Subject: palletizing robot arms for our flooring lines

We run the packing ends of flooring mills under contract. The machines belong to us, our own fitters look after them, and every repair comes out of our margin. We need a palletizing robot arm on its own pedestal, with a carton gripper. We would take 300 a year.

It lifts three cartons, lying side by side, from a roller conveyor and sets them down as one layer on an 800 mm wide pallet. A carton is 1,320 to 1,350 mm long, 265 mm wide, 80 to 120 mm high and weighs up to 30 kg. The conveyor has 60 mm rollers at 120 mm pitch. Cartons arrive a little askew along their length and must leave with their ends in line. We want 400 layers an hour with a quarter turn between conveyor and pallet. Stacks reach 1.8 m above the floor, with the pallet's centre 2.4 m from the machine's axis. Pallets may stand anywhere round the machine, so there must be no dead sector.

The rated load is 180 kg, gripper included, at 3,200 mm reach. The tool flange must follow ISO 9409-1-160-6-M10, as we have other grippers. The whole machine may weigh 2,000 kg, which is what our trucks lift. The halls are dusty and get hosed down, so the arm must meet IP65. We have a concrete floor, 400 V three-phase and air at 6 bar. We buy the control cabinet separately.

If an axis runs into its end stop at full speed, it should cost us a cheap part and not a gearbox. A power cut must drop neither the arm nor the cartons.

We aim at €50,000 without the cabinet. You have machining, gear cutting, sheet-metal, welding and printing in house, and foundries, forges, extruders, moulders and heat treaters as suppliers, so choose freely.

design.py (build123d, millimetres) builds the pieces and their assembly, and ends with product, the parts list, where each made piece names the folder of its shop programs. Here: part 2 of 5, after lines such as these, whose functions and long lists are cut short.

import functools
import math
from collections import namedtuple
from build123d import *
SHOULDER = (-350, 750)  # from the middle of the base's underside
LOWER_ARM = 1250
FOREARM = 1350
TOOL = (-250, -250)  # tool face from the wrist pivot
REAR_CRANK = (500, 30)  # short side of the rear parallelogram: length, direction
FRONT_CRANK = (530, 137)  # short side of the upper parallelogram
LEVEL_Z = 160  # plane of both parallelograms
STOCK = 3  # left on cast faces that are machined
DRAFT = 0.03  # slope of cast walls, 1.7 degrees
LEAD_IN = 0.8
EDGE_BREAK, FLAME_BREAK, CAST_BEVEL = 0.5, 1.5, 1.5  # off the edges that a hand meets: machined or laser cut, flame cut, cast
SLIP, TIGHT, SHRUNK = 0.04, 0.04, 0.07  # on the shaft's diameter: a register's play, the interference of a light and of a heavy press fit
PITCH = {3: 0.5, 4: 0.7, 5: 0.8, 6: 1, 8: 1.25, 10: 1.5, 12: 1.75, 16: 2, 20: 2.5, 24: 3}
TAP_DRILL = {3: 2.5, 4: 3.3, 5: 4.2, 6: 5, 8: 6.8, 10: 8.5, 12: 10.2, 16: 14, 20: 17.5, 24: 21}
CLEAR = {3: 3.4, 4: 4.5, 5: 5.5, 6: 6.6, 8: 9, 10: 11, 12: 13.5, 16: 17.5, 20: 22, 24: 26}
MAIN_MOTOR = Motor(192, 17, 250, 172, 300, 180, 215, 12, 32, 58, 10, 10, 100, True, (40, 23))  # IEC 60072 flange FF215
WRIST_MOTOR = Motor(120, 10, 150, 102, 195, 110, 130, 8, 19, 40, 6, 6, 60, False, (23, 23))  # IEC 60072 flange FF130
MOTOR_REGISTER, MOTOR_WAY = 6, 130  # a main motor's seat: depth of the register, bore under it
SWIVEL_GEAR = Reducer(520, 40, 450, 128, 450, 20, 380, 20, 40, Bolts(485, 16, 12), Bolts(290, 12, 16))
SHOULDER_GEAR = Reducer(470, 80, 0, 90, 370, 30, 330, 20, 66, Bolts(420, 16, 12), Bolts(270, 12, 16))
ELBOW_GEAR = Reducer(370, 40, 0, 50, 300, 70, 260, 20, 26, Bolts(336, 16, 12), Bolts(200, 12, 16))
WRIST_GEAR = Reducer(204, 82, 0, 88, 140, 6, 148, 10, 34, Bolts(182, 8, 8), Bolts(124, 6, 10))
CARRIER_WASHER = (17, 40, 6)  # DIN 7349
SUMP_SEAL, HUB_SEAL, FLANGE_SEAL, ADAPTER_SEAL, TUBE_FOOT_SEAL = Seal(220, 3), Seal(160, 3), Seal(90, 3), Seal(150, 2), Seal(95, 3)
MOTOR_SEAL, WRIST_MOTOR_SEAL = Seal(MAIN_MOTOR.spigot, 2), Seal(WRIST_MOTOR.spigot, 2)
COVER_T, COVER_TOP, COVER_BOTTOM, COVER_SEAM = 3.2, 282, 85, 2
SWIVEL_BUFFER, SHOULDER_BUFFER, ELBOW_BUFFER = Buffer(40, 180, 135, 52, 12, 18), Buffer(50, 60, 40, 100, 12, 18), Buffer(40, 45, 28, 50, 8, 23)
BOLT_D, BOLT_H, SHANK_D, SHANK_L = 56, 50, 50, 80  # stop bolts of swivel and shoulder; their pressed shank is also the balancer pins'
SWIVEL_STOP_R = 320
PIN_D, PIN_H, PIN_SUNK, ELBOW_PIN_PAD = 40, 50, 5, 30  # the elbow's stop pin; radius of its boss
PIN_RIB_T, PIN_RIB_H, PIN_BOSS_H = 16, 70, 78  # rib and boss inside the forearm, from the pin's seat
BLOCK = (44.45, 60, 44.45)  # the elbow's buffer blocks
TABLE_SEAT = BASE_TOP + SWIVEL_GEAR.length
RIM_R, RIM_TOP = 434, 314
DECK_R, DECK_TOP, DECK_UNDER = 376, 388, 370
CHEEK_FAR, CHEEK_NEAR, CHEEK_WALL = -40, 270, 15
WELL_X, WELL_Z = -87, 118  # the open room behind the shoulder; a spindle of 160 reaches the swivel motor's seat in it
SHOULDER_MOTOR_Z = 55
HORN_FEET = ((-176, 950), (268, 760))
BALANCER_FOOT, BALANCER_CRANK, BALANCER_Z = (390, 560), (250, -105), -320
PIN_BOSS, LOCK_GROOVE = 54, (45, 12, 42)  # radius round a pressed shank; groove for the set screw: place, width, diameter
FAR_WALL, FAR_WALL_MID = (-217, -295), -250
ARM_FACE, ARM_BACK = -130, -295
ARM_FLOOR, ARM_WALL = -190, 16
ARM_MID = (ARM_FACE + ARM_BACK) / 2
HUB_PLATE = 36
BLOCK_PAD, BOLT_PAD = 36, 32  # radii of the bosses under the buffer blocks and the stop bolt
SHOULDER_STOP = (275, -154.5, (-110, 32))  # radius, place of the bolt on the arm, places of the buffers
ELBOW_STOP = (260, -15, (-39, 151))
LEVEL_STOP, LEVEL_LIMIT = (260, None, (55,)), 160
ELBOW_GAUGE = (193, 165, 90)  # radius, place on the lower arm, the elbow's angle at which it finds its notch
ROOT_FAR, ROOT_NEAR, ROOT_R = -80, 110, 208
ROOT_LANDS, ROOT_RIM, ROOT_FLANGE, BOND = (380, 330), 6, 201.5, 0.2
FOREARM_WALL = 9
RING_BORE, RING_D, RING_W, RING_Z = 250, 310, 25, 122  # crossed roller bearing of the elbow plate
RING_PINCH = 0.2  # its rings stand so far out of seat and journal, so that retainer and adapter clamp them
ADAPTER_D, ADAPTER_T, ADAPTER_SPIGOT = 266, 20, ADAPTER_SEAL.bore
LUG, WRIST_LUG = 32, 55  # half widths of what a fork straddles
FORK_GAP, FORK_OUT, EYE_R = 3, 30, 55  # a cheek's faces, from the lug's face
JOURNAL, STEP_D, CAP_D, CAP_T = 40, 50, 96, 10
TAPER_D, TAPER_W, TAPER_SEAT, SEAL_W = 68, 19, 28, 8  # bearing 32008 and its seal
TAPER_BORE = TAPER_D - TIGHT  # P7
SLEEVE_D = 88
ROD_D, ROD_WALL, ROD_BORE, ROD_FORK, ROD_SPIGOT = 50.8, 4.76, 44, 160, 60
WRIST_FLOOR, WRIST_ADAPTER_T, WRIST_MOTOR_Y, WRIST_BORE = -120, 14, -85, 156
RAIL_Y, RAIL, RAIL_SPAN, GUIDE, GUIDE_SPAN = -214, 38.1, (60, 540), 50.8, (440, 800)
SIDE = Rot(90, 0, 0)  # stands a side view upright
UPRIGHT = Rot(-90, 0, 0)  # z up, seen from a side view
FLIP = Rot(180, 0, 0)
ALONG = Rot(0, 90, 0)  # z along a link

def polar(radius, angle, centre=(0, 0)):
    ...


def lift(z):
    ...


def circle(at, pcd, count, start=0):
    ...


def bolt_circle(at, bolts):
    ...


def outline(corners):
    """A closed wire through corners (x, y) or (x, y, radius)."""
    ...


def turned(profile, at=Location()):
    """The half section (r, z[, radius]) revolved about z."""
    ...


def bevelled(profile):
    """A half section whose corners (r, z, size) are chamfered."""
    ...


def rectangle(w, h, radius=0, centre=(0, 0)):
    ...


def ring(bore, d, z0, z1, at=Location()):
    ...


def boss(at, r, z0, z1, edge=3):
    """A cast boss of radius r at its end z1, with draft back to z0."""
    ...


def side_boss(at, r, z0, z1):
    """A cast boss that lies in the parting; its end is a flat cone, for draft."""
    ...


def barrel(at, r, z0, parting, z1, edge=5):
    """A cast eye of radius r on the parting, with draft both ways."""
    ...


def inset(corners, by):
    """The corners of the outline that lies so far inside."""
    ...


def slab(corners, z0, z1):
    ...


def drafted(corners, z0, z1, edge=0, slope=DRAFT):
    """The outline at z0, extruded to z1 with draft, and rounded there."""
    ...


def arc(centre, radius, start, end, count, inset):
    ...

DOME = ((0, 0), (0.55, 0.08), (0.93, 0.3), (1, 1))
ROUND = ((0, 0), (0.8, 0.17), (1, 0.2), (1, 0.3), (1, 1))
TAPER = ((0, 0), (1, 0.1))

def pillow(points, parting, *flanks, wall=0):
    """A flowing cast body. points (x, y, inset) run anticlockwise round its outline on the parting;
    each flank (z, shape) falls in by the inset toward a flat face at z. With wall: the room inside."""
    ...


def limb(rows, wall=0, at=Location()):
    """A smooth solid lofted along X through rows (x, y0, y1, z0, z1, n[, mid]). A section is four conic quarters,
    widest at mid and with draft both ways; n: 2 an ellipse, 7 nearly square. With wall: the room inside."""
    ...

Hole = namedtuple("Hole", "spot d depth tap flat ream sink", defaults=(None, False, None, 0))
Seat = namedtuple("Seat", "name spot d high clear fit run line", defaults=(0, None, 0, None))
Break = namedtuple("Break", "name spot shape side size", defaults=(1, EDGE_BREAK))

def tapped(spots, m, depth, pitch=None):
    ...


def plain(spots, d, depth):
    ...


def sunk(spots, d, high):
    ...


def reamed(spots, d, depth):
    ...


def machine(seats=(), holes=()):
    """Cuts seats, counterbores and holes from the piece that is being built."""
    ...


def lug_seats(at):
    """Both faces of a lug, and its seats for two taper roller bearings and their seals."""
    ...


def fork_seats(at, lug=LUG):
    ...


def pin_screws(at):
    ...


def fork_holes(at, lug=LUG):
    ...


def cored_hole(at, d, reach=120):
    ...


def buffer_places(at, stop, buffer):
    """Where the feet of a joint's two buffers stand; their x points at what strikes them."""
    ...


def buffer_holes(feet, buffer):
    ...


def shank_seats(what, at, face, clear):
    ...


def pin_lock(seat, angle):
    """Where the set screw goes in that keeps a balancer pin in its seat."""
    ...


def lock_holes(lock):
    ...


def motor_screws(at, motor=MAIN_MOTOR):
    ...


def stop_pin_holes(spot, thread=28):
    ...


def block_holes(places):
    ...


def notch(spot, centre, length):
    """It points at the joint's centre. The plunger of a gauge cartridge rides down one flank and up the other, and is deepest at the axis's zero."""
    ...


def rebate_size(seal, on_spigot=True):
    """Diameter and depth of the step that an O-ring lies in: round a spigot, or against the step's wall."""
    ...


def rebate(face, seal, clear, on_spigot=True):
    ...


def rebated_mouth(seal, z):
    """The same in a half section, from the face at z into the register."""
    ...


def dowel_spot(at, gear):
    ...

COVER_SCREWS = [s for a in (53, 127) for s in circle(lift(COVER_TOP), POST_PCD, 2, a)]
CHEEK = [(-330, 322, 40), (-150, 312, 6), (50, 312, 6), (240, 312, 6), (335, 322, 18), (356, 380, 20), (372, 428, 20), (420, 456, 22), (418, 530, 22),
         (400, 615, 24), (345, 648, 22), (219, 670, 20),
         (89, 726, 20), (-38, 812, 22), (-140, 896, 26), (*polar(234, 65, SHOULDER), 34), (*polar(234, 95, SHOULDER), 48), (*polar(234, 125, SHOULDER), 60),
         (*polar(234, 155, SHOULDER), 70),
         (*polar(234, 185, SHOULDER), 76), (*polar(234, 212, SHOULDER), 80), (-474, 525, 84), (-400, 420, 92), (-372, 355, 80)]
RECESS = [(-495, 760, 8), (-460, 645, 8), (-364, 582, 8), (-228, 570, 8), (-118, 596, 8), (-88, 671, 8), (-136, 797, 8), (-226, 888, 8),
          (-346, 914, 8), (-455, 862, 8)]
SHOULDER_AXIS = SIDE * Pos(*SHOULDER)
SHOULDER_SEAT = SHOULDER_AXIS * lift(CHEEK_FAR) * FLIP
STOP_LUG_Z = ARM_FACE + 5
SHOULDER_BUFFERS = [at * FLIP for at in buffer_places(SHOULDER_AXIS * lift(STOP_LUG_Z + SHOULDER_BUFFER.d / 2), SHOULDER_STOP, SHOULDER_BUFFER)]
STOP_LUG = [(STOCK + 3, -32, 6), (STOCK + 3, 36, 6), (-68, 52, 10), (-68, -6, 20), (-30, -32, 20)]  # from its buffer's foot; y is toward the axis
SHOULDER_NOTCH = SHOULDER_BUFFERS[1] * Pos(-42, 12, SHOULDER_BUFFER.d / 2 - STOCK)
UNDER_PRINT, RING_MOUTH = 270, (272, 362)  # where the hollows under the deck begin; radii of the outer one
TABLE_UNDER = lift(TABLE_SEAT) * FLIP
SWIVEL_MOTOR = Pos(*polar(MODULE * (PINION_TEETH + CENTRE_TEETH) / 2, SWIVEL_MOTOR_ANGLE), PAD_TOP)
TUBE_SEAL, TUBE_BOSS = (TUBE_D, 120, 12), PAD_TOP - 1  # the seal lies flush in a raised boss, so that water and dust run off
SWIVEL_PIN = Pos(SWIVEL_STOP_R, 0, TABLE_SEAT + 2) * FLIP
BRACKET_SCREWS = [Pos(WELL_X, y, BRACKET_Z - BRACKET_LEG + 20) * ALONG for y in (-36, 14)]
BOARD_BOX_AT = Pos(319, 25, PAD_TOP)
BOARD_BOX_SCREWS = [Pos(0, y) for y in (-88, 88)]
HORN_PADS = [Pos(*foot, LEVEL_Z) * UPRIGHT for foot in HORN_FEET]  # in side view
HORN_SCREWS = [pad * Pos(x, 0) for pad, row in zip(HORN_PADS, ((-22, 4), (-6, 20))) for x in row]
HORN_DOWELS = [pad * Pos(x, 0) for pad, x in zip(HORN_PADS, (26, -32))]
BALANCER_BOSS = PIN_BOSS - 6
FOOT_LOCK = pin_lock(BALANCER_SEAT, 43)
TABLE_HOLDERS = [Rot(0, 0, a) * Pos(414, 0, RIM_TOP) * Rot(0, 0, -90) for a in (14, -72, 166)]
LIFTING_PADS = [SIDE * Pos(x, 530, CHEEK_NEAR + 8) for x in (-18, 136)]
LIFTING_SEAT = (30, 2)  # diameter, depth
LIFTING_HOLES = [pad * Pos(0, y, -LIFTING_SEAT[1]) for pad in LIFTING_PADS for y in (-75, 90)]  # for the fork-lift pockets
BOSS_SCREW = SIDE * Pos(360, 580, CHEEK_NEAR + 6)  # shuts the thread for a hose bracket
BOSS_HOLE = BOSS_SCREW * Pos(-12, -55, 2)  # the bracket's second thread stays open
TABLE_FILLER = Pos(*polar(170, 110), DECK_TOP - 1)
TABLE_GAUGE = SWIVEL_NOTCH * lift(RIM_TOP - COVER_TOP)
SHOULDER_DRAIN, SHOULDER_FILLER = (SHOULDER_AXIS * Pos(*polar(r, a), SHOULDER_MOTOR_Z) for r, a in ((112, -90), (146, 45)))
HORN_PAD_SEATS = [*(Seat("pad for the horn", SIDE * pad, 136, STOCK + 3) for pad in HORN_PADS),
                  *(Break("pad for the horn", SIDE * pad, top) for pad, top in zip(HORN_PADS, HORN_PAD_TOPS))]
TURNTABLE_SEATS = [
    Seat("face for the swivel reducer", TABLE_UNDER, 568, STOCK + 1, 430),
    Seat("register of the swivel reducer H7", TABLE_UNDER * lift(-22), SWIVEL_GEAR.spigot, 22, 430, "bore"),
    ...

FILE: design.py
TURNTABLE_HOLES = [
    *tapped(bolt_circle(TABLE_UNDER, SWIVEL_GEAR.case_bolts), 12, 23), *tapped(bolt_circle(SHOULDER_SEAT, SHOULDER_GEAR.case_bolts), 12, 27),
    *tapped(motor_screws(SWIVEL_MOTOR), 12, 21), *tapped(motor_screws(SHOULDER_AXIS * lift(SHOULDER_MOTOR_Z)), 12, 21),
    *tapped([SIDE * s for s in HORN_SCREWS], 12, 24), *reamed([SIDE * s for s in HORN_DOWELS], 10, 12),
    *buffer_holes(SHOULDER_BUFFERS, SHOULDER_BUFFER), *sunk([SHOULDER_NOTCH], 24, STOCK + 1),
    *plain([FOOT_LOCK * lift(12)], CLEAR[10], 11), *lock_holes(FOOT_LOCK),
    *plain([SWIVEL_PIN * Pos(DECK_R - SWIVEL_STOP_R, 0, 1 - SHANK_L) * ALONG], 5, 34),  # lets the air out as the stop bolt goes in
    *tapped(BRACKET_SCREWS, 10, 20), *sunk([BOSS_SCREW], 22, 3), *tapped([BOSS_SCREW, BOSS_HOLE], 8, 14),
    *tapped([BOARD_BOX_AT * s for s in BOARD_BOX_SCREWS], 6, 16),
    *tapped([*TABLE_HOLDERS, TABLE_GAUGE], 8, 24),
    *sunk(LIFTING_HOLES, LIFTING_SEAT[0], LIFTING_SEAT[1] + 1), *tapped(LIFTING_HOLES, 16, 26),
    *sunk([SHOULDER_FILLER], 28, STOCK + 1), *tapped([SHOULDER_FILLER], 16, 14, 1.5), *plain([SHOULDER_FILLER], 8, 54),
    *sunk([TABLE_FILLER], 30, 2), *tapped([TABLE_FILLER], 16, 21, 1.5), *tapped([SHOULDER_DRAIN], 16, 14, 1.5), *plain([SHOULDER_DRAIN], 8, 32),
    *(Hole(s * lift(RIM_TOP - COVER_TOP), 20, 21, sink=21) for s in COVER_SCREWS),  # ways to the covers' screws
]


def well(grow=0):
    """The room behind the shoulder where swivel motor and harness stand, in side view."""
    return drafted([(WELL_X - grow, 250, 20), (600, 250, 20), (600, 1100, 20), (WELL_X - grow, 1100, 20)], -120, WELL_Z + grow, 12, slope=0)


def ring_room():
    """The ribbed hollow under the deck, round the reducer's seat."""
    with BuildPart() as room:
        add(turned(bevelled([*((r, UNDER_PRINT) for r in RING_MOUTH), (360, DECK_UNDER + 2, 8), (246, DECK_UNDER + 2, 7), (246, 338, 4), (270, 326)])))
        add([boss(SWIVEL_PIN, PIN_BOSS, -90, STOCK + 2, 0), SWIVEL_PIN * drafted(rectangle(30, 80, centre=(45, 0)), -90, STOCK + 2)], mode=Mode.SUBTRACT)
        add(ring(0, SHANK_D - 2 * STOCK, STOCK - SHANK_L, 10, SWIVEL_PIN))
        rib = drafted([(230, -8), (370, -8), (370, 8), (230, 8)], DECK_TOP, 300)
        add([Rot(0, 0, 30 + 60 * k) * rib for k in range(6)], mode=Mode.SUBTRACT)
    return room.part


def gear_room():
    return turned(bevelled([(0, UNDER_PRINT), (222, UNDER_PRINT), (221, DECK_UNDER, 5), (54, DECK_UNDER), (54, 420), (0, 420)]))


def pinion_way():
    return ring(0, MOTOR_WAY, -40, 20, SWIVEL_MOTOR)


def recess():
    """The opening round the shoulder motor, in side view."""
    return pillow(RECESS, 160, (150, TAPER), (CHEEK_NEAR + 50, ((0, 0), (1, 0.6))))


def cable_way():
    return ring(0, 120, WELL_Z - 30, WELL_Z + 40, Pos(0, 500))


@functools.cache
def cheek_room():
    """The hollow of the cheek, with the motor's recess and the way for its cables, in side view."""
    with BuildPart() as room:
        add(pillow(CHEEK, 0, (CHEEK_NEAR - CHEEK_WALL, DOME), (CHEEK_FAR + CHEEK_WALL, TAPER), wall=CHEEK_WALL))
        add(well(CHEEK_WALL), mode=Mode.SUBTRACT)
        with Locations((0, DECK_TOP + 2, 0)):
            Box(1400, 300, 800, align=(Align.CENTER, Align.MAX, Align.CENTER), mode=Mode.SUBTRACT)
        add(turned([(0, -50), (246, -50), (242, 10), (196, 12), (134, SHOULDER_MOTOR_Z + STOCK), (0, SHOULDER_MOTOR_Z + STOCK)], Pos(*SHOULDER)),
            mode=Mode.SUBTRACT)
        add(boss(SIDE.inverse() * SHOULDER_FILLER, 19, -40, STOCK - 1), mode=Mode.SUBTRACT)
        add(recess())
        add(cable_way())
    return room.part


def shoulder_room():
    """The cored bores for the shoulder's reducer and motor."""
    return turned([(0, -90), (178, -90), (183, CHEEK_FAR - STOCK + 1), (181, -5), (160, -4), (122, 24), (MOTOR_WAY / 2, 24), (MOTOR_WAY / 2, 70), (0, 70)],
                  SHOULDER_AXIS)


@functools.cache
def turntable_skin():
    with BuildPart() as cheek:
        add(pillow(CHEEK, 0, (CHEEK_NEAR, DOME), (CHEEK_FAR - STOCK, TAPER)))
        add(well(), mode=Mode.SUBTRACT)
        add(Pos(WELL_X, 0, CHEEK_FAR - STOCK) * UPRIGHT * slab([polar(2 * CAST_BEVEL, 90 * k) for k in range(4)], 250, 900), mode=Mode.SUBTRACT)  # its edge
        (front_x, front_y), (rear_x, rear_y) = HORN_FEET
        add(drafted([(front_x - 44, front_y + STOCK, 6), (front_x - 44, front_y - 26, 6), (front_x + 44, front_y - 72, 6), (front_x + 44, front_y + STOCK, 6)],
                    LEVEL_Z - 50, LEVEL_Z + 36, 3, slope=0))
        add(drafted([(rear_x - 54, rear_y + STOCK, 6), (rear_x - 54, 640, 6), (rear_x + 54, 630, 6), (rear_x + 54, rear_y + STOCK, 6)], LEVEL_Z - 36,
                    LEVEL_Z + 36, 3, slope=0))
        for at, way in zip(buffer_places(Pos(*SHOULDER), SHOULDER_STOP, SHOULDER_BUFFER), (1, -1)):
            lug, web = ([(x, way * y, r) for x, y, r in corners] for corners in (STOP_LUG, [(2, -28, 6), (32, 56, 6), (-96, 116, 6), (-64, -4, 16)]))
            add([at * drafted(lug, 0, z, 2) for z in (STOP_LUG_Z, 24)] + [at * drafted(web, 0, z) for z in (CHEEK_FAR + 2, 20)])
        # The far wall carries the balancer
        wall = [(20, 345), (256, 345), (472, 566, 54), (404, 642, 54), (20, 384)]
        add([drafted(wall, FAR_WALL_MID, FAR_WALL_MID + z, 4) for z in (18, -18)])
        add(barrel(Pos(*BALANCER_FOOT), BALANCER_BOSS, FAR_WALL[1] - STOCK, FAR_WALL_MID, FAR_WALL[0], 3))
    with BuildPart() as table:
        rim = bevelled([(300, 295), (RIM_R, 295, 2), (RIM_R, RIM_TOP, 3), (DECK_R + 2, RIM_TOP, 4), (DECK_R, DECK_TOP)])[:-1]
        add(turned([(0, TABLE_SEAT - STOCK), (274, TABLE_SEAT - STOCK), *rim, (DECK_R, DECK_TOP, 14), (0, DECK_TOP)], Rot(0, 0, 45)))
        add(SIDE * cheek.part)
        add(boss(SWIVEL_PIN, PIN_BOSS - 10, -20, STOCK))
        add(SWIVEL_MOTOR * drafted(rectangle(MAIN_MOTOR.flange + 6, MAIN_MOTOR.flange + 6, 30), -20, STOCK))
        add([boss(BOARD_BOX_AT * s, 20, -16, 0, 2) for s in BOARD_BOX_SCREWS])  # they stay as cast
        add(boss(Location(), 72, DECK_UNDER, TUBE_BOSS, 0))
        add([pad * drafted(rectangle(54, 256, 24, (0, -12)), -14, 0, 4) for pad in LIFTING_PADS])
        add(SIDE * drafted([(318, 450, 10), (392, 462, 10), (380, 618, 30), (318, 618, 30)], CHEEK_NEAR - 12, CHEEK_NEAR + 8, 5))  # boss over the hose's way
    return table.part


def make_turntable():
    with BuildPart() as table:
        add(turntable_skin())
        add(SIDE * cheek_room(), mode=Mode.SUBTRACT)
        add([ring_room(), gear_room(), pinion_way()], mode=Mode.SUBTRACT)
        add(shoulder_room(), mode=Mode.SUBTRACT)
        machine([*TURNTABLE_SEATS, *HORN_PAD_SEATS], TURNTABLE_HOLES)
    return table.part


# ================================================================ horn bracket, in the turntable's side view
REAR_FOOT = polar(*REAR_CRANK, SHOULDER)
HORN_LUG = Pos(*REAR_FOOT, LEVEL_Z)
HORN_GRIP = 24
HORN_SEATS = [*lug_seats(HORN_LUG), Seat("front foot", HORN_PADS[0] * FLIP * Pos(-12, 0), 130, 12), Seat("rear foot", HORN_PADS[1] * FLIP, 136, 12),
              Seat("slot for the dowel", HORN_DOWELS[1] * lift(12) * FLIP, 10.02, 12, run=3)]  # the front dowel locates, the rear one only clocks
HORN_HOLES = [*sunk([s * lift(HORN_GRIP) for s in HORN_SCREWS[:2]], 20, 20), *sunk([s * lift(HORN_GRIP) for s in HORN_SCREWS[2:]], 20, 102),
              *plain([s * FLIP for s in HORN_SCREWS], CLEAR[12], HORN_GRIP), *reamed([HORN_DOWELS[0] * FLIP], 10, 14)]


@functools.cache
def horn_casting():
    (front_x, front_y), (rear_x, rear_y) = HORN_FEET
    shape = [(front_x - 40, front_y - STOCK, 8), (-95, front_y - STOCK, 300), (50, 908, 300), (205, 868, 85), (rear_x - 52, rear_y - STOCK, 8),
             (rear_x + 53, rear_y - STOCK, 8), (312, 858, 90), (146, 928, 50),
             (146, 1060, 52), (48, 1060, 52), (-20, 990, 120), (front_x - 40, 980, 12)]
    with BuildPart() as horn:
        add([drafted(shape, LEVEL_Z, LEVEL_Z + way * (LUG - 2), 6) for way in (1, -1)])
        add(barrel(HORN_LUG, 47, -LUG - STOCK, 0, LUG + STOCK, 2))
        for way in (1, -1):
            add(drafted([(-90, 968, 4), (36, 930, 8), (16, 998, 8)], LEVEL_Z + way * LUG, LEVEL_Z + way * 9, 3), mode=Mode.SUBTRACT)
        add(cored_hole(HORN_LUG, 54), mode=Mode.SUBTRACT)
    return horn.part


def make_horn_bracket():
    with BuildPart() as horn:
        add(horn_casting())
        machine(HORN_SEATS, HORN_HOLES)
    return horn.part


# ================================================================ lower arm, from the shoulder axis
ELBOW = (LOWER_ARM, 0)
ARM_OUTLINE = [*arc((0, 0), 222, 135, 300, 6, 13), (178, -128, 13), (222, -66, 13), (320, -30, 13), (480, -32, 13), (640, -40, 13), (830, -47, 13),
               (1000, -58, 13), (1110, -108, 13),
               *arc(ELBOW, 176, -110, 100, 7, 13), (1080, 170, 13), (930, 178, 13), (733, 200, 13), (549, 228, 13), (387, 252, 13), (187, 268, 13),
               (45, 256, 13), (-70, 220, 13)]
ARM_POCKETS = [
    [(14, 224, 8), (198, 160, 250), (335, 104, 20), (384, 100, 10), (380, 220, 10), (190, 238, 300)],
    [(402, 218, 10), (410, 132, 10), (552, 146, 10), (550, 202, 10)],
    [(570, 198, 10), (570, 146, 10), (718, 134, 10), (722, 175, 10)],
    [(740, 173, 10), (736, 132, 10), (838, 119, 10), (842, 161, 10)],
    [(860, 159, 10), (856, 116, 10), (925, 106, 10), (925, 152, 10)],
    [(214, -18, 8), (358, -8, 10), (376, 50, 10), (316, 58, 40), (222, 22, 10)],
    [(378, -8, 10), (565, -17, 10), (570, 18, 10), (396, 46, 10)],
    [(584, -18, 10), (718, -23, 10), (720, 10, 10), (588, 16, 10)],
    [(738, -24, 10), (856, -27, 10), (854, 8, 10), (738, 9, 10)],
    [(874, -28, 10), (930, -30, 10), (928, 16, 10), (872, 12, 10)],
    [(310, 80, 8), (172, 142, 8), (218, 42, 8)],
    [(352, 78, 6), (440, 56, 8), (452, 104, 8)],
    [(462, 58, 10), (615, 33, 200), (808, 28, 10), (806, 105, 10), (591, 127, 200), (472, 108, 10)],
    [(826, 28, 10), (935, 36, 10), (935, 87, 10), (826, 102, 10)],
]
# The box has two cored rooms, with a bulkhead between them where the neck deepens it.
ARM_ROOM = [(216, -14, 12), (480, -13, 900), (936, -32, 14), (936, 158, 14), (733, 181, 900), (387, 233, 900), (187, 248, 400), (40, 232, 10), (172, 140, 200)]
NECK_ROOM = [(956, -28, 14), (1080, -56, 14), (1088, 80, 60), (1140, 146, 12), (956, 154, 14)]
ARM_HUBS = [(Rot(0, 0, 15), SHOULDER_GEAR), (Pos(*ELBOW), ELBOW_GEAR)]
HUB_BACK = lift(ARM_FACE - HUB_PLATE) * FLIP
SHOULDER_PIN = Pos(*polar(*SHOULDER_STOP[:2]), ARM_FACE)
ELBOW_BLOCKS = [at * Pos(-BLOCK[0] / 2, 0) for at in buffer_places(Pos(*ELBOW, ARM_FACE + 1), ELBOW_STOP, ELBOW_BUFFER)]
EAR_FLOOR, EAR_POCKET = ARM_FACE - 43, [(-78, -32, 12), (28, -25, 22), (28, 25, 22), (-78, 32, 12)]
ELBOW_EAR = lift(-ARM_FACE - 1) * ELBOW_BLOCKS[0] * Rot(0, 0, -105)  # carries the outer buffer block
CRANK_SEAT = Pos(*polar(*BALANCER_CRANK), ARM_BACK) * FLIP
CRANK_LOCK = pin_lock(CRANK_SEAT, BALANCER_CRANK[1])
# The last holder stands on the elbow's axis, so the hose has the same way to the forearm at every angle.
ARM_HOLDERS = [Pos(*place, ARM_BACK - 1) * Rot(0, 0, a) * FLIP for place, a in (((390, 118), 0), ((728, 122), 0), ((968, -12), -40), (ELBOW, 65))]
RIB_ENDS = ((516, 84), (772, 78))  # in the long middle pocket
ARM_CLIP = Pos(985, -22, ARM_FACE + 1)
ARM_PLUGS = [at * HUB_BACK * Pos(x, 0) for (at, _), row in zip(ARM_HUBS, ((55,), (-55, 55))) for x in row]  # fillers, and the drain of the elbow's hub
# The shoulder's gauge finds its notch on the rear stop lug, the elbow's on the root fitting.
ARM_GAUGES = [Pos(math.dist(SHOULDER, tuple(SHOULDER_NOTCH.position)[::2]), 0, ARM_MID - 6) * FLIP,
              Pos(*polar(*ELBOW_GAUGE[:2], ELBOW)) * HUB_BACK]
# The cores stand on prints through the back wall: one over each gauge, one where the elbow motor's cables pass, and two more.
CABLE_HOLE = (872, 62)
ARM_PRINTS = [(tuple(ARM_GAUGES[0].position)[:2], 38), ((548, 96), 46), (CABLE_HOLE, 46)]
NECK_PRINTS = [(tuple(ARM_GAUGES[1].position)[:2], 40), ((1000, 108), 40)]
LOWER_ARM_SEATS = [
    *(Seat("rim of a reducer seat", at * lift(ARM_FACE + 4), gear.carrier + 34, STOCK + 1, gear.carrier - 16) for at, gear in ARM_HUBS),
    *(Seat("reducer seat H7", at * lift(ARM_FACE), gear.carrier, 4, 130, "bore") for at, gear in ARM_HUBS),
    *(rebate(at * lift(ARM_FACE), HUB_SEAL, 130, on_spigot=False) for at, _ in ARM_HUBS),
    *(Seat("pad for a buffer block", p, 86, STOCK + 1) for p in ELBOW_BLOCKS),
    *shank_seats("balancer pin", CRANK_SEAT, 2 * PIN_BOSS - 6, 30), *shank_seats("stop bolt", SHOULDER_PIN, BOLT_D + 12, 30),
    *(Break("pad for a buffer block", p, 2 * BLOCK_PAD) for p in ELBOW_BLOCKS), Break("boss of the stop bolt", SHOULDER_PIN, 2 * BOLT_PAD),
]
LOWER_ARM_HOLES = [
    *(h for at, gear in ARM_HUBS for spots in [bolt_circle(at * HUB_BACK, gear.carrier_bolts)]
      for h in (*sunk(spots, CARRIER_WASHER[1] + 2, STOCK), *plain(spots, CLEAR[16], HUB_PLATE + STOCK))),
    *reamed([dowel_spot(at * lift(ARM_FACE), gear) for at, gear in ARM_HUBS], 10, 12),
    *sunk(ARM_PLUGS, 28, STOCK), *tapped(ARM_PLUGS, 16, 14, 1.5), *plain(ARM_PLUGS, 8, HUB_PLATE),
    *block_holes(ELBOW_BLOCKS), *lock_holes(CRANK_LOCK),
    *sunk([*ARM_HOLDERS, ARM_CLIP], 38, STOCK + 1), *sunk(ARM_GAUGES[:1], 22, STOCK + 1), *tapped([*ARM_HOLDERS, ARM_CLIP, *ARM_GAUGES], 8, 15),
    *plain(ARM_GAUGES, TAP_DRILL[8], HUB_PLATE),
]


def shank_core(seat):
    """The holes for balancer pin and stop bolt go through, so that these can be pressed out."""
    return turned([(0, 33), (18, 33), (21, 0), (21, -SHANK_L), (18, -130), (0, -130)], seat)


def arm_room(corners, top, prints):
    """A room of the box with its prints; a collar stiffens the back wall round each of them."""
    floor = ARM_BACK + ARM_WALL
    with BuildPart() as room:
        add([drafted(corners, floor + 40, z, 8) for z in (floor, top)])
        add([boss(Pos(*place), d / 2 + 17, floor - 1, floor + 12, 6) for place, d in prints], mode=Mode.SUBTRACT)
        add([boss(s * FLIP, 16, 0, 30, 6) for s in ARM_HOLDERS[:3]], mode=Mode.SUBTRACT)
        add([turned([(0, floor + 56), (d / 2 + 2, floor + 56), (d / 2 - 1, ARM_BACK + CAST_BEVEL), (d / 2 - 1 + CAST_BEVEL, ARM_BACK),
                     (d / 2 - 2, ARM_BACK - 40), (0, ARM_BACK - 40)], Pos(*place)) for place, d in prints])
        add(boss(ARM_GAUGES[0], 16, -14, STOCK - 1, 2), mode=Mode.SUBTRACT)
    return room.part


@functools.cache
def arm_rooms():
    return [arm_room(ARM_ROOM, ARM_FLOOR - ARM_WALL, ARM_PRINTS), arm_room(NECK_ROOM, ARM_FACE - HUB_PLATE, NECK_PRINTS)]


@functools.cache
def lower_arm_skin():
    with BuildPart() as arm:
        add(pillow(ARM_OUTLINE, ARM_MID, (ARM_FACE, ROUND), (ARM_BACK, ROUND)))
        add([drafted(p, ARM_FACE + 1, ARM_FLOOR, 3) for p in ARM_POCKETS], mode=Mode.SUBTRACT)
        add([drafted(inset(p, -CAST_BEVEL - 1), ARM_FACE + 1, ARM_FACE - CAST_BEVEL - 1, slope=1) for p in ARM_POCKETS], mode=Mode.SUBTRACT)  # their edges
        (x0, y0), (x1, y1) = RIB_ENDS
        add([drafted([(x0, y0 - 8), (x1, y1 - 8), (x1, y1 + 8), (x0, y0 + 8)], ARM_FLOOR - 5, ARM_FLOOR + 22, 4),
             *(boss(Pos(*end), 14, ARM_FLOOR - 5, ARM_FLOOR + 30) for end in RIB_ENDS)])
        add([ELBOW_EAR * drafted([(-125, -60, 8), (44, -40, 38), (44, 40, 38), (-125, 60, 8)], ARM_MID, z, 4) for z in (ARM_FACE - 3, ARM_MID - 8)])
        add(ELBOW_EAR * drafted(EAR_POCKET, ARM_MID - 9, EAR_FLOOR, 6), mode=Mode.SUBTRACT)
        # Two ears carry the stop bolt and the balancer's pin
        for (radius, angle), faces in ((SHOULDER_STOP[:2], (ARM_FACE - 3, ARM_MID - 8)), (BALANCER_CRANK, (ARM_MID + 10, ARM_BACK + 3))):
            ear = [(165 - radius, -78, 8), (PIN_BOSS, -46, 44), (PIN_BOSS, 46, 44), (165 - radius, 78, 8)]
            add([Rot(0, 0, angle) * Pos(radius, 0) * drafted(ear, ARM_MID, z, 4) for z in faces])
        add(Rot(0, 0, SHOULDER_STOP[1]) * drafted(rectangle(22, 64, 10, (217, 0)), ARM_FACE + 1, ARM_FACE - 52, 4), mode=Mode.SUBTRACT)
        add([boss(p, BLOCK_PAD, -8, STOCK, 2) for p in ELBOW_BLOCKS])
        add([boss(SHOULDER_PIN, BOLT_PAD, -10, STOCK, 2), boss(CRANK_SEAT, 38, -10, STOCK, 2)])
        for at, gear in ARM_HUBS:
            r, floor = gear.carrier / 2, ARM_FACE - HUB_PLATE - 2
            add(boss(at, r + 14, ARM_FACE - 5, ARM_FACE + 4 + STOCK, 2))
            add(turned([(0, ARM_FACE - 6), (68, ARM_FACE - 6, 4), (72, ARM_FACE + STOCK), (r - 5, ARM_FACE + STOCK), (r - 3, ARM_FACE + 10),
                        (0, ARM_FACE + 10)], at), mode=Mode.SUBTRACT)
            add(turned([(0, floor), (r + 16, floor, 12), (r + 22, ARM_BACK + CAST_BEVEL), (r + 23 + CAST_BEVEL, ARM_BACK - 1),
                        (0, ARM_BACK - 1)], at), mode=Mode.SUBTRACT)
        add([shank_core(seat) for seat in (CRANK_SEAT, SHOULDER_PIN)], mode=Mode.SUBTRACT)
        add([boss(s, 17, -depth, STOCK, 2) for s, depth in zip((*ARM_HOLDERS, ARM_CLIP), (10, 10, 10, 134, 10))])
        add(boss(Pos(*CABLE_HOLE), 18, ARM_FLOOR + 1, ARM_FLOOR - ARM_WALL - 1, 0), mode=Mode.SUBTRACT)
    return arm.part


def make_lower_arm():
    with BuildPart() as arm:
        add(lower_arm_skin())
        add(arm_rooms(), mode=Mode.SUBTRACT)
        machine(LOWER_ARM_SEATS, LOWER_ARM_HOLES)
    return arm.part


# ================================================================ forearm, from the elbow axis; -y is its back
FOREARM_ROWS = [(20, -203, 200, -70, 106, 7, 0), (165, -196, 122, -70, 102, 7, 0), (298, -182, 54, -69, 92, 7, 0), (446, -168, 8, -66, 78, 6, 0),
                (610, -147, -6, -62, 66, 6, 0),
                (780, -118, -4, -57, 58, 5, 0), (935, -90, 6, -53, 53, 5, 0), (1110, -66, 24, -50, 50, 5, 0), (1250, -52, 42, -48, 48, 5, 0),
                (FOREARM, -48, 48, -47, 47, 5, 0)]
WRIST_PIVOT = Pos(FOREARM, 0)
TIP_HALF = WRIST_LUG - 4
ELBOW_PIN = Pos(*polar(*ELBOW_STOP[:2]), ROOT_FAR + PIN_SUNK) * FLIP
FOREARM_HOLDERS = [Pos(x, y, -66) * Rot(0, 0, 8) * FLIP for x, y in ((760, -62), (1080, -26))]
RAIL_POSTS = [Pos(x, RAIL_Y) * SIDE for x in (150, 330)]
# Four spring pins through shell and fitting clock the bonded joint, and bear the elbow's peak torque without it.
ROOT_PIN = (16, 40, 3)  # ISO 8752: diameter, length, wall; the slot lies in the line of the load
ROOT_PINS = [Rot(0, 0, 112.5 + 45 * k) * Pos(ROOT_R, 0, -52) * ALONG for k in range(4)]
LEVEL_LUG = Rot(0, 0, LEVEL_STOP[2][0] - LEVEL_LIMIT)  # its face meets the elbow plate's buffer
LEVEL_LUG_OUTLINE = [(196, -3, 6), (290, -3, 8), (290, 26, 10), (168, 112, 6)]
ROOT_WALL = ROOT_R - ROOT_LANDS[0] / 2
# The elbow's oil drains at the belly, with the forearm level. The plug seals in the fitting, under a plain hole in the shell.
DRAIN_M, DRAIN_PITCH, DRAIN_PLUG = 12, 1.5, 10  # DIN 906: thread, and length of the plug
DRAIN_Z, DRAIN_THREAD, DRAIN_DEPTH = 91, 14, 27
ROOT_DRAIN, DRAIN_MOUTH = (Pos(0, r, DRAIN_Z) * UPRIGHT for r in (ROOT_LANDS[1] / 2, ROOT_R))
FOREARM_SEATS = [
    Seat("root face", lift(ROOT_FAR + ROOT_RIM) * FLIP, 2 * ROOT_R + 6, STOCK + 1, 360),
    Seat("far bond land", lift(-30) * FLIP, ROOT_LANDS[0] + BOND, -30 - ROOT_FAR - ROOT_RIM, 360, "bore"),
    Seat("near bond land", lift(68), ROOT_LANDS[1] + BOND, ROOT_NEAR - 67, 310),
    *(Seat("tip face", WRIST_PIVOT * turn * lift(TIP_HALF), 122, STOCK + 1, 70) for turn in (Location(), FLIP)),
    *(Seat("tip bond land", WRIST_PIVOT * turn * lift(-1), SLEEVE_D + BOND, TIP_HALF + 1, 70, "bore") for turn in (Location(), FLIP)),
    *(Break("tip face", WRIST_PIVOT * turn * lift(TIP_HALF), 2 * (EYE_R + 2 - DRAFT * TIP_HALF)) for turn in (Location(), FLIP)),
    Break("boss of the stop pin", ELBOW_PIN, 2 * ELBOW_PIN_PAD),
]
FOREARM_HOLES = [*stop_pin_holes(ELBOW_PIN, 38), *sunk([*FOREARM_HOLDERS, *RAIL_POSTS], 38, STOCK + 1), *tapped([*FOREARM_HOLDERS, *RAIL_POSTS], 8, 16),
                 *reamed([s * lift(1) for s in ROOT_PINS], ROOT_PIN[0], ROOT_WALL + 2), *plain([DRAIN_MOUTH], CLEAR[DRAIN_M], ROOT_R - ROOT_LANDS[1] / 2)]


def forearm_bores():
    """The cored openings at root and tip."""
    return [turned([(0, -130), (183, -130), (187, -78), (187, -36), (196, -26, 4), (196, 66, 8), (162, 82), (162, ROOT_NEAR + 1), (159, 160), (0, 160)],
                   Rot(0, 0, 180)),
            turned([(0, -100), (39, -100), (41, -56), (41, 56), (39, 100), (0, 100)], WRIST_PIVOT)]


@functools.cache
def forearm_room():
    with BuildPart() as room:
        add(limb(FOREARM_ROWS, FOREARM_WALL + 1))
        add(forearm_bores())
        add([boss(ELBOW_PIN * FLIP, 26, 0, PIN_BOSS_H, 6), *(boss(s * FLIP, 14, 0, 32, 4) for s in FOREARM_HOLDERS)], mode=Mode.SUBTRACT)
        add(ELBOW_PIN * FLIP * drafted(rectangle(PIN_RIB_T, 320), 0, PIN_RIB_H, 3), mode=Mode.SUBTRACT)  # rib that takes the stop pin's moment
    return room.part


@functools.cache
def forearm_skin():
    with BuildPart() as skin:
        add(barrel(Rot(0, 0, 180), ROOT_R + 2, ROOT_FAR + ROOT_RIM - STOCK, 0, ROOT_NEAR, 8))
        add(limb(FOREARM_ROWS))
        add(barrel(WRIST_PIVOT, EYE_R + 2, -TIP_HALF - STOCK, 0, TIP_HALF + STOCK, 3))
        add(boss(ELBOW_PIN, ELBOW_PIN_PAD, -20, PIN_SUNK, 2))
        add(LEVEL_LUG * drafted(LEVEL_LUG_OUTLINE, 0, RING_Z - 2, 2))
        add([boss(s, 17, -22, STOCK, 2) for s in FOREARM_HOLDERS])
        add([side_boss(s, 17, -45, STOCK) for s in RAIL_POSTS])
    return skin.part


def make_forearm_shell():
    with BuildPart() as shell:
        add(forearm_skin())
        add(forearm_room(), mode=Mode.SUBTRACT)
        machine(FOREARM_SEATS, FOREARM_HOLES)
    return shell.part


ROOT_SEAT = lift(ROOT_FAR) * FLIP
ROOT_TOP = lift(RING_Z + RING_W - RING_PINCH)
ROOT_PIN_HOLES = reamed([s * lift(-ROOT_WALL) for s in ROOT_PINS], ROOT_PIN[0], ROOT_PIN[1] - ROOT_WALL + 1)
ROOT_DRAIN_HOLE = Hole(ROOT_DRAIN * lift(1), DRAIN_M - DRAIN_PITCH, DRAIN_DEPTH, (DRAIN_M, DRAIN_PITCH, DRAIN_THREAD))
ADAPTER_SCREWS = [s for a in (-14, 14) for s in circle(Location(), 212, 4, a)]
ROOT_SEATS = [
    Seat("face for the elbow reducer", ROOT_SEAT, 412, STOCK + 1, 280),
    Seat("register of the elbow reducer H7", ROOT_SEAT * lift(-72), ELBOW_GEAR.spigot, 72, 280, "bore"),
    Seat("face for the adapter", ROOT_TOP, 270, STOCK + 1, 130),
    rebate(lift(RING_Z + RING_W), ADAPTER_SEAL, 130),
    Seat("register of the adapter H7", lift(RING_Z + RING_W - 10), ADAPTER_SPIGOT, 10 - rebate_size(ADAPTER_SEAL)[1], 130, "bore"),
    Seat("bearing journal h8", lift(RING_Z), 290, RING_W - RING_PINCH, RING_BORE - 0.02, "boss"),
    Seat("near bond land", lift(64), ROOT_LANDS[1] + 40, ROOT_NEAR - 64, ROOT_LANDS[1], "boss"),
    Seat("far bond land", lift(ROOT_FAR + ROOT_RIM), ROOT_LANDS[0] + 40, 42, ROOT_LANDS[0], "boss"),
    notch(Pos(*polar(ELBOW_GAUGE[0] + 5, ELBOW_GAUGE[1] - ELBOW_GAUGE[2])) * ROOT_SEAT, (0, 0, 0), 16),
    Break("rim", ROOT_SEAT, 2 * ROOT_FLANGE),
]
ROOT_HOLES = [*tapped(bolt_circle(ROOT_SEAT, ELBOW_GEAR.case_bolts), 12, 27), *tapped([ROOT_TOP * s for s in ADAPTER_SCREWS], 8, 22)]


@functools.cache
def root_fitting_casting():
    top, bottom = RING_Z + RING_W + STOCK, ROOT_FAR - STOCK
    return turned([(147, bottom), (ROOT_FLANGE, bottom), (ROOT_FLANGE + 0.5, ROOT_FAR + ROOT_RIM / 2), (ROOT_FLANGE, ROOT_FAR + ROOT_RIM + STOCK),
                   (194.5, ROOT_FAR + ROOT_RIM + STOCK), (193, -32), (172, -32, 8), (168, ROOT_NEAR), (136, ROOT_NEAR, 3), (134, top),
                   (71, top), (71, 116), (112, 116, 8), (124, 92, 8), (146, 92, 10)])


def make_root_fitting():
    with BuildPart() as fitting:
        add(root_fitting_casting())
        machine(ROOT_SEATS, [*ROOT_HOLES, *ROOT_PIN_HOLES, ROOT_DRAIN_HOLE])
    return fitting.part


# ================================================================ elbow plate, from the elbow axis
REAR_TIP, FRONT_TIP = polar(*REAR_CRANK), polar(*FRONT_CRANK)
PLATE_LUGS = [Pos(*tip, LEVEL_Z) for tip in (REAR_TIP, FRONT_TIP)]
PLATE_PARTING = 152

PLATE_OUTLINE = [*arc((0, 0), 192, 195, 345, 6, 26), (222, 58, 18), (297, 132, 14), (385, 180, 10), *arc(REAR_TIP, EYE_R, -65, 100, 5, 7), (340, 283, 10),
                 (250, 259, 12), (150, 241, 12), (34, 233, 12),
                 (-94, 252, 12), (-210, 300, 12), (-295, 356, 10), *arc(FRONT_TIP, EYE_R, 50, 220, 5, 7), (-368, 258, 16), (-300, 176, 24), (-230, 62, 28)]
RETAINER_SCREWS = circle(lift(RING_Z) * FLIP, 340, 8, 22.5)
PLATE_FACE = lift(RING_Z + RING_PINCH) * FLIP
GREASE_NIPPLE = Rot(0, 0, 345) * Pos(191, 0, RING_Z + RING_W / 2 + 2) * ALONG  # feeds the groove round the outer ring
LEVEL_BLOCK = buffer_places(lift(RING_Z), LEVEL_STOP, ELBOW_BUFFER)[0] * Pos(-BLOCK[0] / 2, 0) * FLIP  # on the plate's back
PLATE_SEATS = [*(s for at in PLATE_LUGS for s in lug_seats(at)), Seat("face for the retainer", PLATE_FACE, 372, STOCK + 1, 280),
               Seat("relief over the inner ring", lift(PLATE_PARTING) * FLIP, 288, PLATE_PARTING - RING_Z, 260),
               Seat("bearing seat H7", lift(RING_Z + RING_W) * FLIP, RING_D, RING_W - RING_PINCH, 280, "bore"),
               Seat("pad for the buffer block", LEVEL_BLOCK, 86, STOCK + 1)]
PLATE_HOLES = [*tapped([s * lift(-RING_PINCH) for s in RETAINER_SCREWS], 6, 14), Hole(GREASE_NIPPLE, TAP_DRILL[6], 38, (6, PITCH[6], 9)),
               *block_holes([LEVEL_BLOCK])]
PLATE_POCKETS = [[(-318, 296, 10), (-196, 98, 14), (-110, 168, 200), (-10, 196, 8), (-130, 232, 300)],
                 [(30, 198, 8), (152, 137, 10), (204, 210, 8)], [(180, 103, 8), (198, 90, 8), (356, 218, 10), (257, 213, 10)]]


@functools.cache
def elbow_plate_casting():
    with BuildPart() as plate:
        add(pillow(PLATE_OUTLINE, PLATE_PARTING, (LEVEL_Z + LUG - 2, DOME), (LEVEL_Z - LUG + 2, TAPER)))
        add(boss(Location(), 182, PLATE_PARTING - 5, RING_Z - STOCK, 2))
        add([barrel(at, 47, -LUG - STOCK, PLATE_PARTING - LEVEL_Z, LUG + STOCK, 2) for at in PLATE_LUGS])
        add(turned([(0, 110), (152, 110), (151, 143), (138, 144), (137, PLATE_PARTING), (139, 182, 12), (154, 196), (0, 196)]), mode=Mode.SUBTRACT)
        add([drafted(p, LEVEL_Z - LUG, LEVEL_Z + LUG - 18, 5) for p in PLATE_POCKETS], mode=Mode.SUBTRACT)
        add(LEVEL_BLOCK * drafted(rectangle(40, BLOCK[1] + 6, 6), -12, STOCK, 2))
        add([cored_hole(at, 54) for at in PLATE_LUGS], mode=Mode.SUBTRACT)
    return plate.part


def make_elbow_plate():
    with BuildPart() as plate:
        add(elbow_plate_casting())
        machine(PLATE_SEATS, PLATE_HOLES)
    return plate.part


# ================================================================ rear link and the top rod's forks, from a pivot in the levelling plane
LINK_ROWS = [(0, -50, 44, -60, 60, 6), (160, -112, -12, -59, 59, 6), (360, -172, -72, -55, 55, 6), (590, -205, -102, -54, 54, 6), (800, -190, -88, -54, 54, 6),
             (1030, -134, -32, -58, 58, 6), (LOWER_ARM, -50, 44, -60, 60, 6)]
LINK_GROOVE = [(90, -58, 8), (360, -152, 900), (600, -186, 700), (810, -168, 900), (1030, -112, 900), (1172, -58, 8), (1160, -26, 8), (1020, -70, 900),
               (800, -122, 900), (598, -138, 700), (370, -108, 900), (102, -26, 8)]
LINK_EYES = [Location(), Pos(LOWER_ARM, 0)]
LINK_SEATS = [s for at in LINK_EYES for s in fork_seats(at)]
LINK_HOLES = [h for at in LINK_EYES for h in fork_holes(at)]
LINK_SLOT, ROD_SLOT = 170, 128
LINK_SLOTS = [at * Rot(0, 0, a) for at, a in zip(LINK_EYES, (-20, 200))]


def fork_slot(at, length):
    """The cored gap of a fork that opens toward -x."""
    half = LUG + FORK_GAP
    return at * Solid.extrude(Plane.XZ.offset(-200) * Face(outline([(-100, -half), (length, -half, 24), (length, half, 24), (-100, half)])), (0, -400, 0))


def fork_eye(at, lug=LUG):
    return barrel(at, EYE_R + 1, -lug - FORK_OUT - STOCK, 0, lug + FORK_OUT + STOCK, 6)


@functools.cache
def rear_link_casting():
    with BuildPart() as link:
        add(limb(LINK_ROWS))
        add([fork_eye(at * Rot(0, 0, a)) for at, a in zip(LINK_EYES, (180, 0))])
        add([drafted(LINK_GROOVE, way * 64, way * 44, 5, slope=0.1) for way in (1, -1)], mode=Mode.SUBTRACT)
        deep = [(215, -96, 8), *((x, y + 5, r) for x, y, r in LINK_GROOVE[1:4]), (1040, -103, 8), (1032, -71, 8),
                *((x, y - 5, r) for x, y, r in LINK_GROOVE[8:11]), (225, -68, 8)]
        add([drafted(deep, way * 50, way * 9, 5) for way in (1, -1)], mode=Mode.SUBTRACT)
        add([drafted(rectangle(12, 56, 3, (LOWER_ARM / 2, -160)), 0, way * 50) for way in (1, -1)])  # cross rib
        add([fork_slot(at, LINK_SLOT) for at in LINK_SLOTS], mode=Mode.SUBTRACT)
        add([cored_hole(at, STEP_D - 2 * STOCK) for at in LINK_EYES], mode=Mode.SUBTRACT)
    return link.part


def make_rear_link():
    with BuildPart() as link:
        add(rear_link_casting())
        machine(LINK_SEATS, LINK_HOLES)
    return link.part


SPIGOT_D, ROD_LENGTH = ROD_BORE - BOND, FOREARM - 2 * ROD_FORK
ROD_HOLES = plain([FLIP, lift(ROD_LENGTH)], ROD_BORE, ROD_SPIGOT + 1)  # the tube's own bore is too uneven for a bond line
ROD_FORK_SEATS = [*fork_seats(Location()), Seat("end of the spigot", ALONG * lift(ROD_FORK + ROD_SPIGOT), 60, STOCK + 1),
                  Seat("spigot", ALONG * lift(ROD_FORK), SPIGOT_D + 40, ROD_SPIGOT, SPIGOT_D, "boss")]
ROD_FORK_HOLES = fork_holes(Location())


@functools.cache
def rod_fork_casting():
    with BuildPart() as fork:
        add(limb([(0, -50, 50, -60, 60, 6), (60, -40, 40, -59, 59, 5), (110, -30, 30, -55, 55, 4), (140, -29, 29, -42, 42, 2.6),
                  (ROD_FORK + STOCK, -28, 28, -29, 29, 2)]))
        add(fork_eye(Rot(0, 0, 180)))
        add(side_boss(ALONG, 25, ROD_FORK - 10, ROD_FORK + ROD_SPIGOT + STOCK))
        add(fork_slot(Location(), ROD_SLOT), mode=Mode.SUBTRACT)
        add(cored_hole(Location(), STEP_D - 2 * STOCK), mode=Mode.SUBTRACT)
    return fork.part


def make_rod_fork():
    with BuildPart() as fork:
        add(rod_fork_casting())
        machine(ROD_FORK_SEATS, ROD_FORK_HOLES)
    return fork.part


def make_top_rod():
    with BuildPart() as tube:
        with BuildSketch():
            Circle(ROD_D / 2)
            Circle(ROD_D / 2 - ROD_WALL, mode=Mode.SUBTRACT)
        extrude(amount=ROD_LENGTH)
        machine(holes=ROD_HOLES)
    return tube.part


# ================================================================ wrist housing, from the wrist pivot
FLANGE_AXIS = Pos(TOOL[0], 0) * UPRIGHT
WRIST_HORN = Pos(*FRONT_TIP, LEVEL_Z)
WRIST_UNDER = FLANGE_AXIS * lift(WRIST_FLOOR) * FLIP
POST_ROWS = [(-100, 150, 352, -101, 101, 2), (-40, 152, 355, -100, 108, 2.1), (45, 180, 360, -76, 124, 2.4), (140, 250, 398, -6, 150, 2.8),
             (220, 285, 403, 52, 172, 3), (256, 299, 408, 72, 181, 3.2), (288, 312, 412, 127, 188, 3.5), (350, 345, 428, 134, 186, 4)]
WRIST_WINDOW = [(-234, -74, 12), (-100, -74, 10), (-100, 241, 10), (-297, 241, 12), (-270, 140, 200), (-238, 30, 200)]
POST_ROOM = [(70, 284, 352, 0, 104, 2.4), (140, 292, 383, 14, 132, 2.8), (220, 310, 389, 84, 158, 3), (280, 324, 396, 136, 172, 3)]
# The strut stays on the far side of the top rod's fork, which passes it when the forearm is raised.
STRUT_ROWS = [(0, -46, 46, 59, 83, 4), (95, -62, 34, 60, 88, 4), (210, -68, 6, 60, 92, 3.5), (320, -62, 12, 60, 95, 3.5), (385, -53, 64, 62, 96, 3.5),
              (428, -42, 66, 66, 95, 3.5), (458, -22, 60, 70, 94, 3), (474, 14, 46, 78, 92, 2.5)]
CHEEK_ROWS = [(-242, -114, -42, 50, 98, 3.5), (-150, -106, -24, 52, 92, 4), (-85, -68, 14, 59, 86, 4), (0, -48, 48, 60, 82, 4)]
WRIST_HOLDER = Pos(-352, 232, 48) * Rot(0, 0, 172) * FLIP
WRIST_SEATS = [*lug_seats(WRIST_HORN), *fork_seats(Location(), WRIST_LUG), Seat("face for the drive", WRIST_UNDER, 220, STOCK + 1, 140),
               Seat("register of the adapter H7", WRIST_UNDER * lift(-40), WRIST_BORE, 40, 140, "bore")]
WRIST_HOLES = [*fork_holes(Location(), WRIST_LUG), *tapped(bolt_circle(WRIST_UNDER, WRIST_GEAR.case_bolts), 8, 20), *sunk([WRIST_HOLDER], 38, STOCK + 1),
               *tapped([WRIST_HOLDER], 8, 18)]


@functools.cache
def wrist_room():
    """The room for the motor, and the hollow of the post over it."""
    return turned([(0, -150), (75, -150), (75, -84), (84, -78), (84, 150, 40), (0, 190)], FLANGE_AXIS) + limb(POST_ROOM, at=Rot(0, 0, 90))


@functools.cache
def wrist_casting():
    with BuildPart() as wrist:
        add(limb(POST_ROWS, at=Rot(0, 0, 90)))
        add([drafted(WRIST_WINDOW, 0, z, slope=-0.02) for z in (-130, 220)], mode=Mode.SUBTRACT)
        add(Plane.YZ * slab([(-35, -130), (25, -30, 30), (260, -30), (260, -130)], -420, -230), mode=Mode.SUBTRACT)  # open on the far side
        add(turned([(0, WRIST_FLOOR - STOCK), (72, WRIST_FLOOR - STOCK), (106, WRIST_FLOOR - STOCK + 1.2), (107, -80, 8), (0, -80)], FLANGE_AXIS))
        add(limb(STRUT_ROWS, at=Rot(0, 0, FRONT_CRANK[1])))
        add(limb(CHEEK_ROWS))
        add(limb([(x, y0, y1, -z1, -z0, n) for x, y0, y1, z0, z1, n in CHEEK_ROWS]))
        add([boss(turn, EYE_R + 2, WRIST_LUG + FORK_GAP, WRIST_LUG + FORK_OUT + STOCK, 5) for turn in (Location(), FLIP)])
        add(barrel(WRIST_HORN, EYE_R, -LUG + 2, 0, LUG - 2))
        add(barrel(WRIST_HORN, 47, -LUG - STOCK, 0, LUG + STOCK, 2))
        add(boss(WRIST_HOLDER, 17, -40, STOCK, 2))
        add(wrist_room(), mode=Mode.SUBTRACT)
        add([cored_hole(WRIST_HORN, 54), cored_hole(Location(), STEP_D - 2 * STOCK)], mode=Mode.SUBTRACT)
    return wrist.part


def make_wrist_housing():
    with BuildPart() as wrist:
        add(wrist_casting())
        machine(WRIST_SEATS, WRIST_HOLES)
    return wrist.part


# ================================================================ turned pieces
def lathe_piece(section, holes=()):
    with BuildPart() as piece:
        with BuildSketch(Plane.XZ):
            Polygon(*section, align=None)
        revolve(axis=Axis.Z)
        machine(holes=holes)
    return piece.part


BEARING_BACK = TAPER_SEAT - TAPER_W  # of an inner ring, under the lug's face
TAIL_D, TAIL_L, CAP_SCREW_Z = 30, 27, 37


def pin_section(lug):
    back, face = lug - BEARING_BACK, lug + FORK_OUT
    return bevelled([(0, -back - TAIL_L), ((TAIL_D - SLIP) / 2, -back - TAIL_L, 1), ((TAIL_D - SLIP) / 2, 2 - back), (JOURNAL / 2, 2 - back, 1),
                     (JOURNAL / 2, back), ((STEP_D - SLIP) / 2, back, 1),
                     ((STEP_D - SLIP) / 2, face), (CAP_D / 2, face, 0.5), (CAP_D / 2, face + CAP_T, 2), (0, face + CAP_T)])


def pin_holes(lug):
    heads = pin_screws(lift(lug + FORK_OUT + 4))
    return [*tapped([FLIP * lift(lug - BEARING_BACK + TAIL_L)], 12, 23), *sunk(heads, 11, CAP_T - 4), *plain(heads, CLEAR[6], 4)]


def make_pivot_pin():
    return lathe_piece(pin_section(LUG), pin_holes(LUG))


def make_wrist_shaft():
    return lathe_piece(pin_section(WRIST_LUG), pin_holes(WRIST_LUG))


CAP_NECK = BEARING_BACK + FORK_OUT + 2  # the cap stands off its cheek and seats on a shim, which sets the bearings' preload
CAP_SECTION = bevelled([(TAIL_D / 2, 0, 0.5), ((STEP_D - SLIP) / 2, 0, 1), ((STEP_D - SLIP) / 2, CAP_NECK), (CAP_D / 2, CAP_NECK, 0.5),
                        (CAP_D / 2, CAP_NECK + CAP_T - 2, 2), (10, CAP_NECK + CAP_T - 2),
                        (10, CAP_SCREW_Z), (CLEAR[12] / 2, CAP_SCREW_Z), (CLEAR[12] / 2, TAIL_L + 2), (TAIL_D / 2, TAIL_L + 2)])


def make_pivot_cap():
    return lathe_piece(CAP_SECTION)


SLEEVE_SECTION = bevelled([(TAPER_BORE / 2, -WRIST_LUG, LEAD_IN), (SLEEVE_D / 2, -WRIST_LUG, 1), (SLEEVE_D / 2, TIP_HALF), (50, TIP_HALF), (50, WRIST_LUG, 1),
                           (TAPER_BORE / 2, WRIST_LUG, LEAD_IN),
                           (TAPER_BORE / 2, WRIST_LUG - TAPER_SEAT), (30.5, WRIST_LUG - TAPER_SEAT), (30.5, TAPER_SEAT - WRIST_LUG),
                           (TAPER_BORE / 2, TAPER_SEAT - WRIST_LUG)])


def make_tip_fitting():
    return lathe_piece(SLEEVE_SECTION)


ADAPTER_GRIP = 11
ADAPTER_SECTION = bevelled([(MOTOR_WAY / 2, -8), ((ADAPTER_SPIGOT - SLIP) / 2, -8, LEAD_IN), ((ADAPTER_SPIGOT - SLIP) / 2, 0), (ADAPTER_D / 2, 0, 0.5),
                            (ADAPTER_D / 2, ADAPTER_T, 1), *rebated_mouth(MOTOR_SEAL, ADAPTER_T),
                            (MAIN_MOTOR.spigot / 2, ADAPTER_T - MOTOR_REGISTER), (MOTOR_WAY / 2, ADAPTER_T - MOTOR_REGISTER)])
ADAPTER_HEADS = [lift(ADAPTER_GRIP) * s for s in ADAPTER_SCREWS]
ADAPTER_HOLES = [*sunk(ADAPTER_HEADS, 15, ADAPTER_T - ADAPTER_GRIP), *plain(ADAPTER_HEADS, CLEAR[8], ADAPTER_GRIP),
                 *tapped(motor_screws(lift(ADAPTER_T)), 12, ADAPTER_T + 4)]


def make_elbow_adapter():
    return lathe_piece(ADAPTER_SECTION, ADAPTER_HOLES)


WRIST_MOTOR_Z = WRIST_MOTOR_Y - WRIST_FLOOR + WRIST_ADAPTER_T  # above the reducer's face
WRIST_ADAPTER_SECTION = bevelled([(WRIST_GEAR.spigot / 2, 0, LEAD_IN), (WRIST_GEAR.od / 2, 0, 1), (WRIST_GEAR.od / 2, WRIST_ADAPTER_T, 1),
                                  ((WRIST_BORE - SLIP) / 2, WRIST_ADAPTER_T), ((WRIST_BORE - SLIP) / 2, WRIST_MOTOR_Z, 1),
                                  *rebated_mouth(WRIST_MOTOR_SEAL, WRIST_MOTOR_Z), (WRIST_MOTOR.spigot / 2, WRIST_GEAR.spigot_h + 2),
                                  (WRIST_GEAR.spigot / 2, WRIST_GEAR.spigot_h + 2)])
WRIST_FILLER = lift(WRIST_ADAPTER_T / 2) * UPRIGHT * lift(WRIST_GEAR.od / 2)
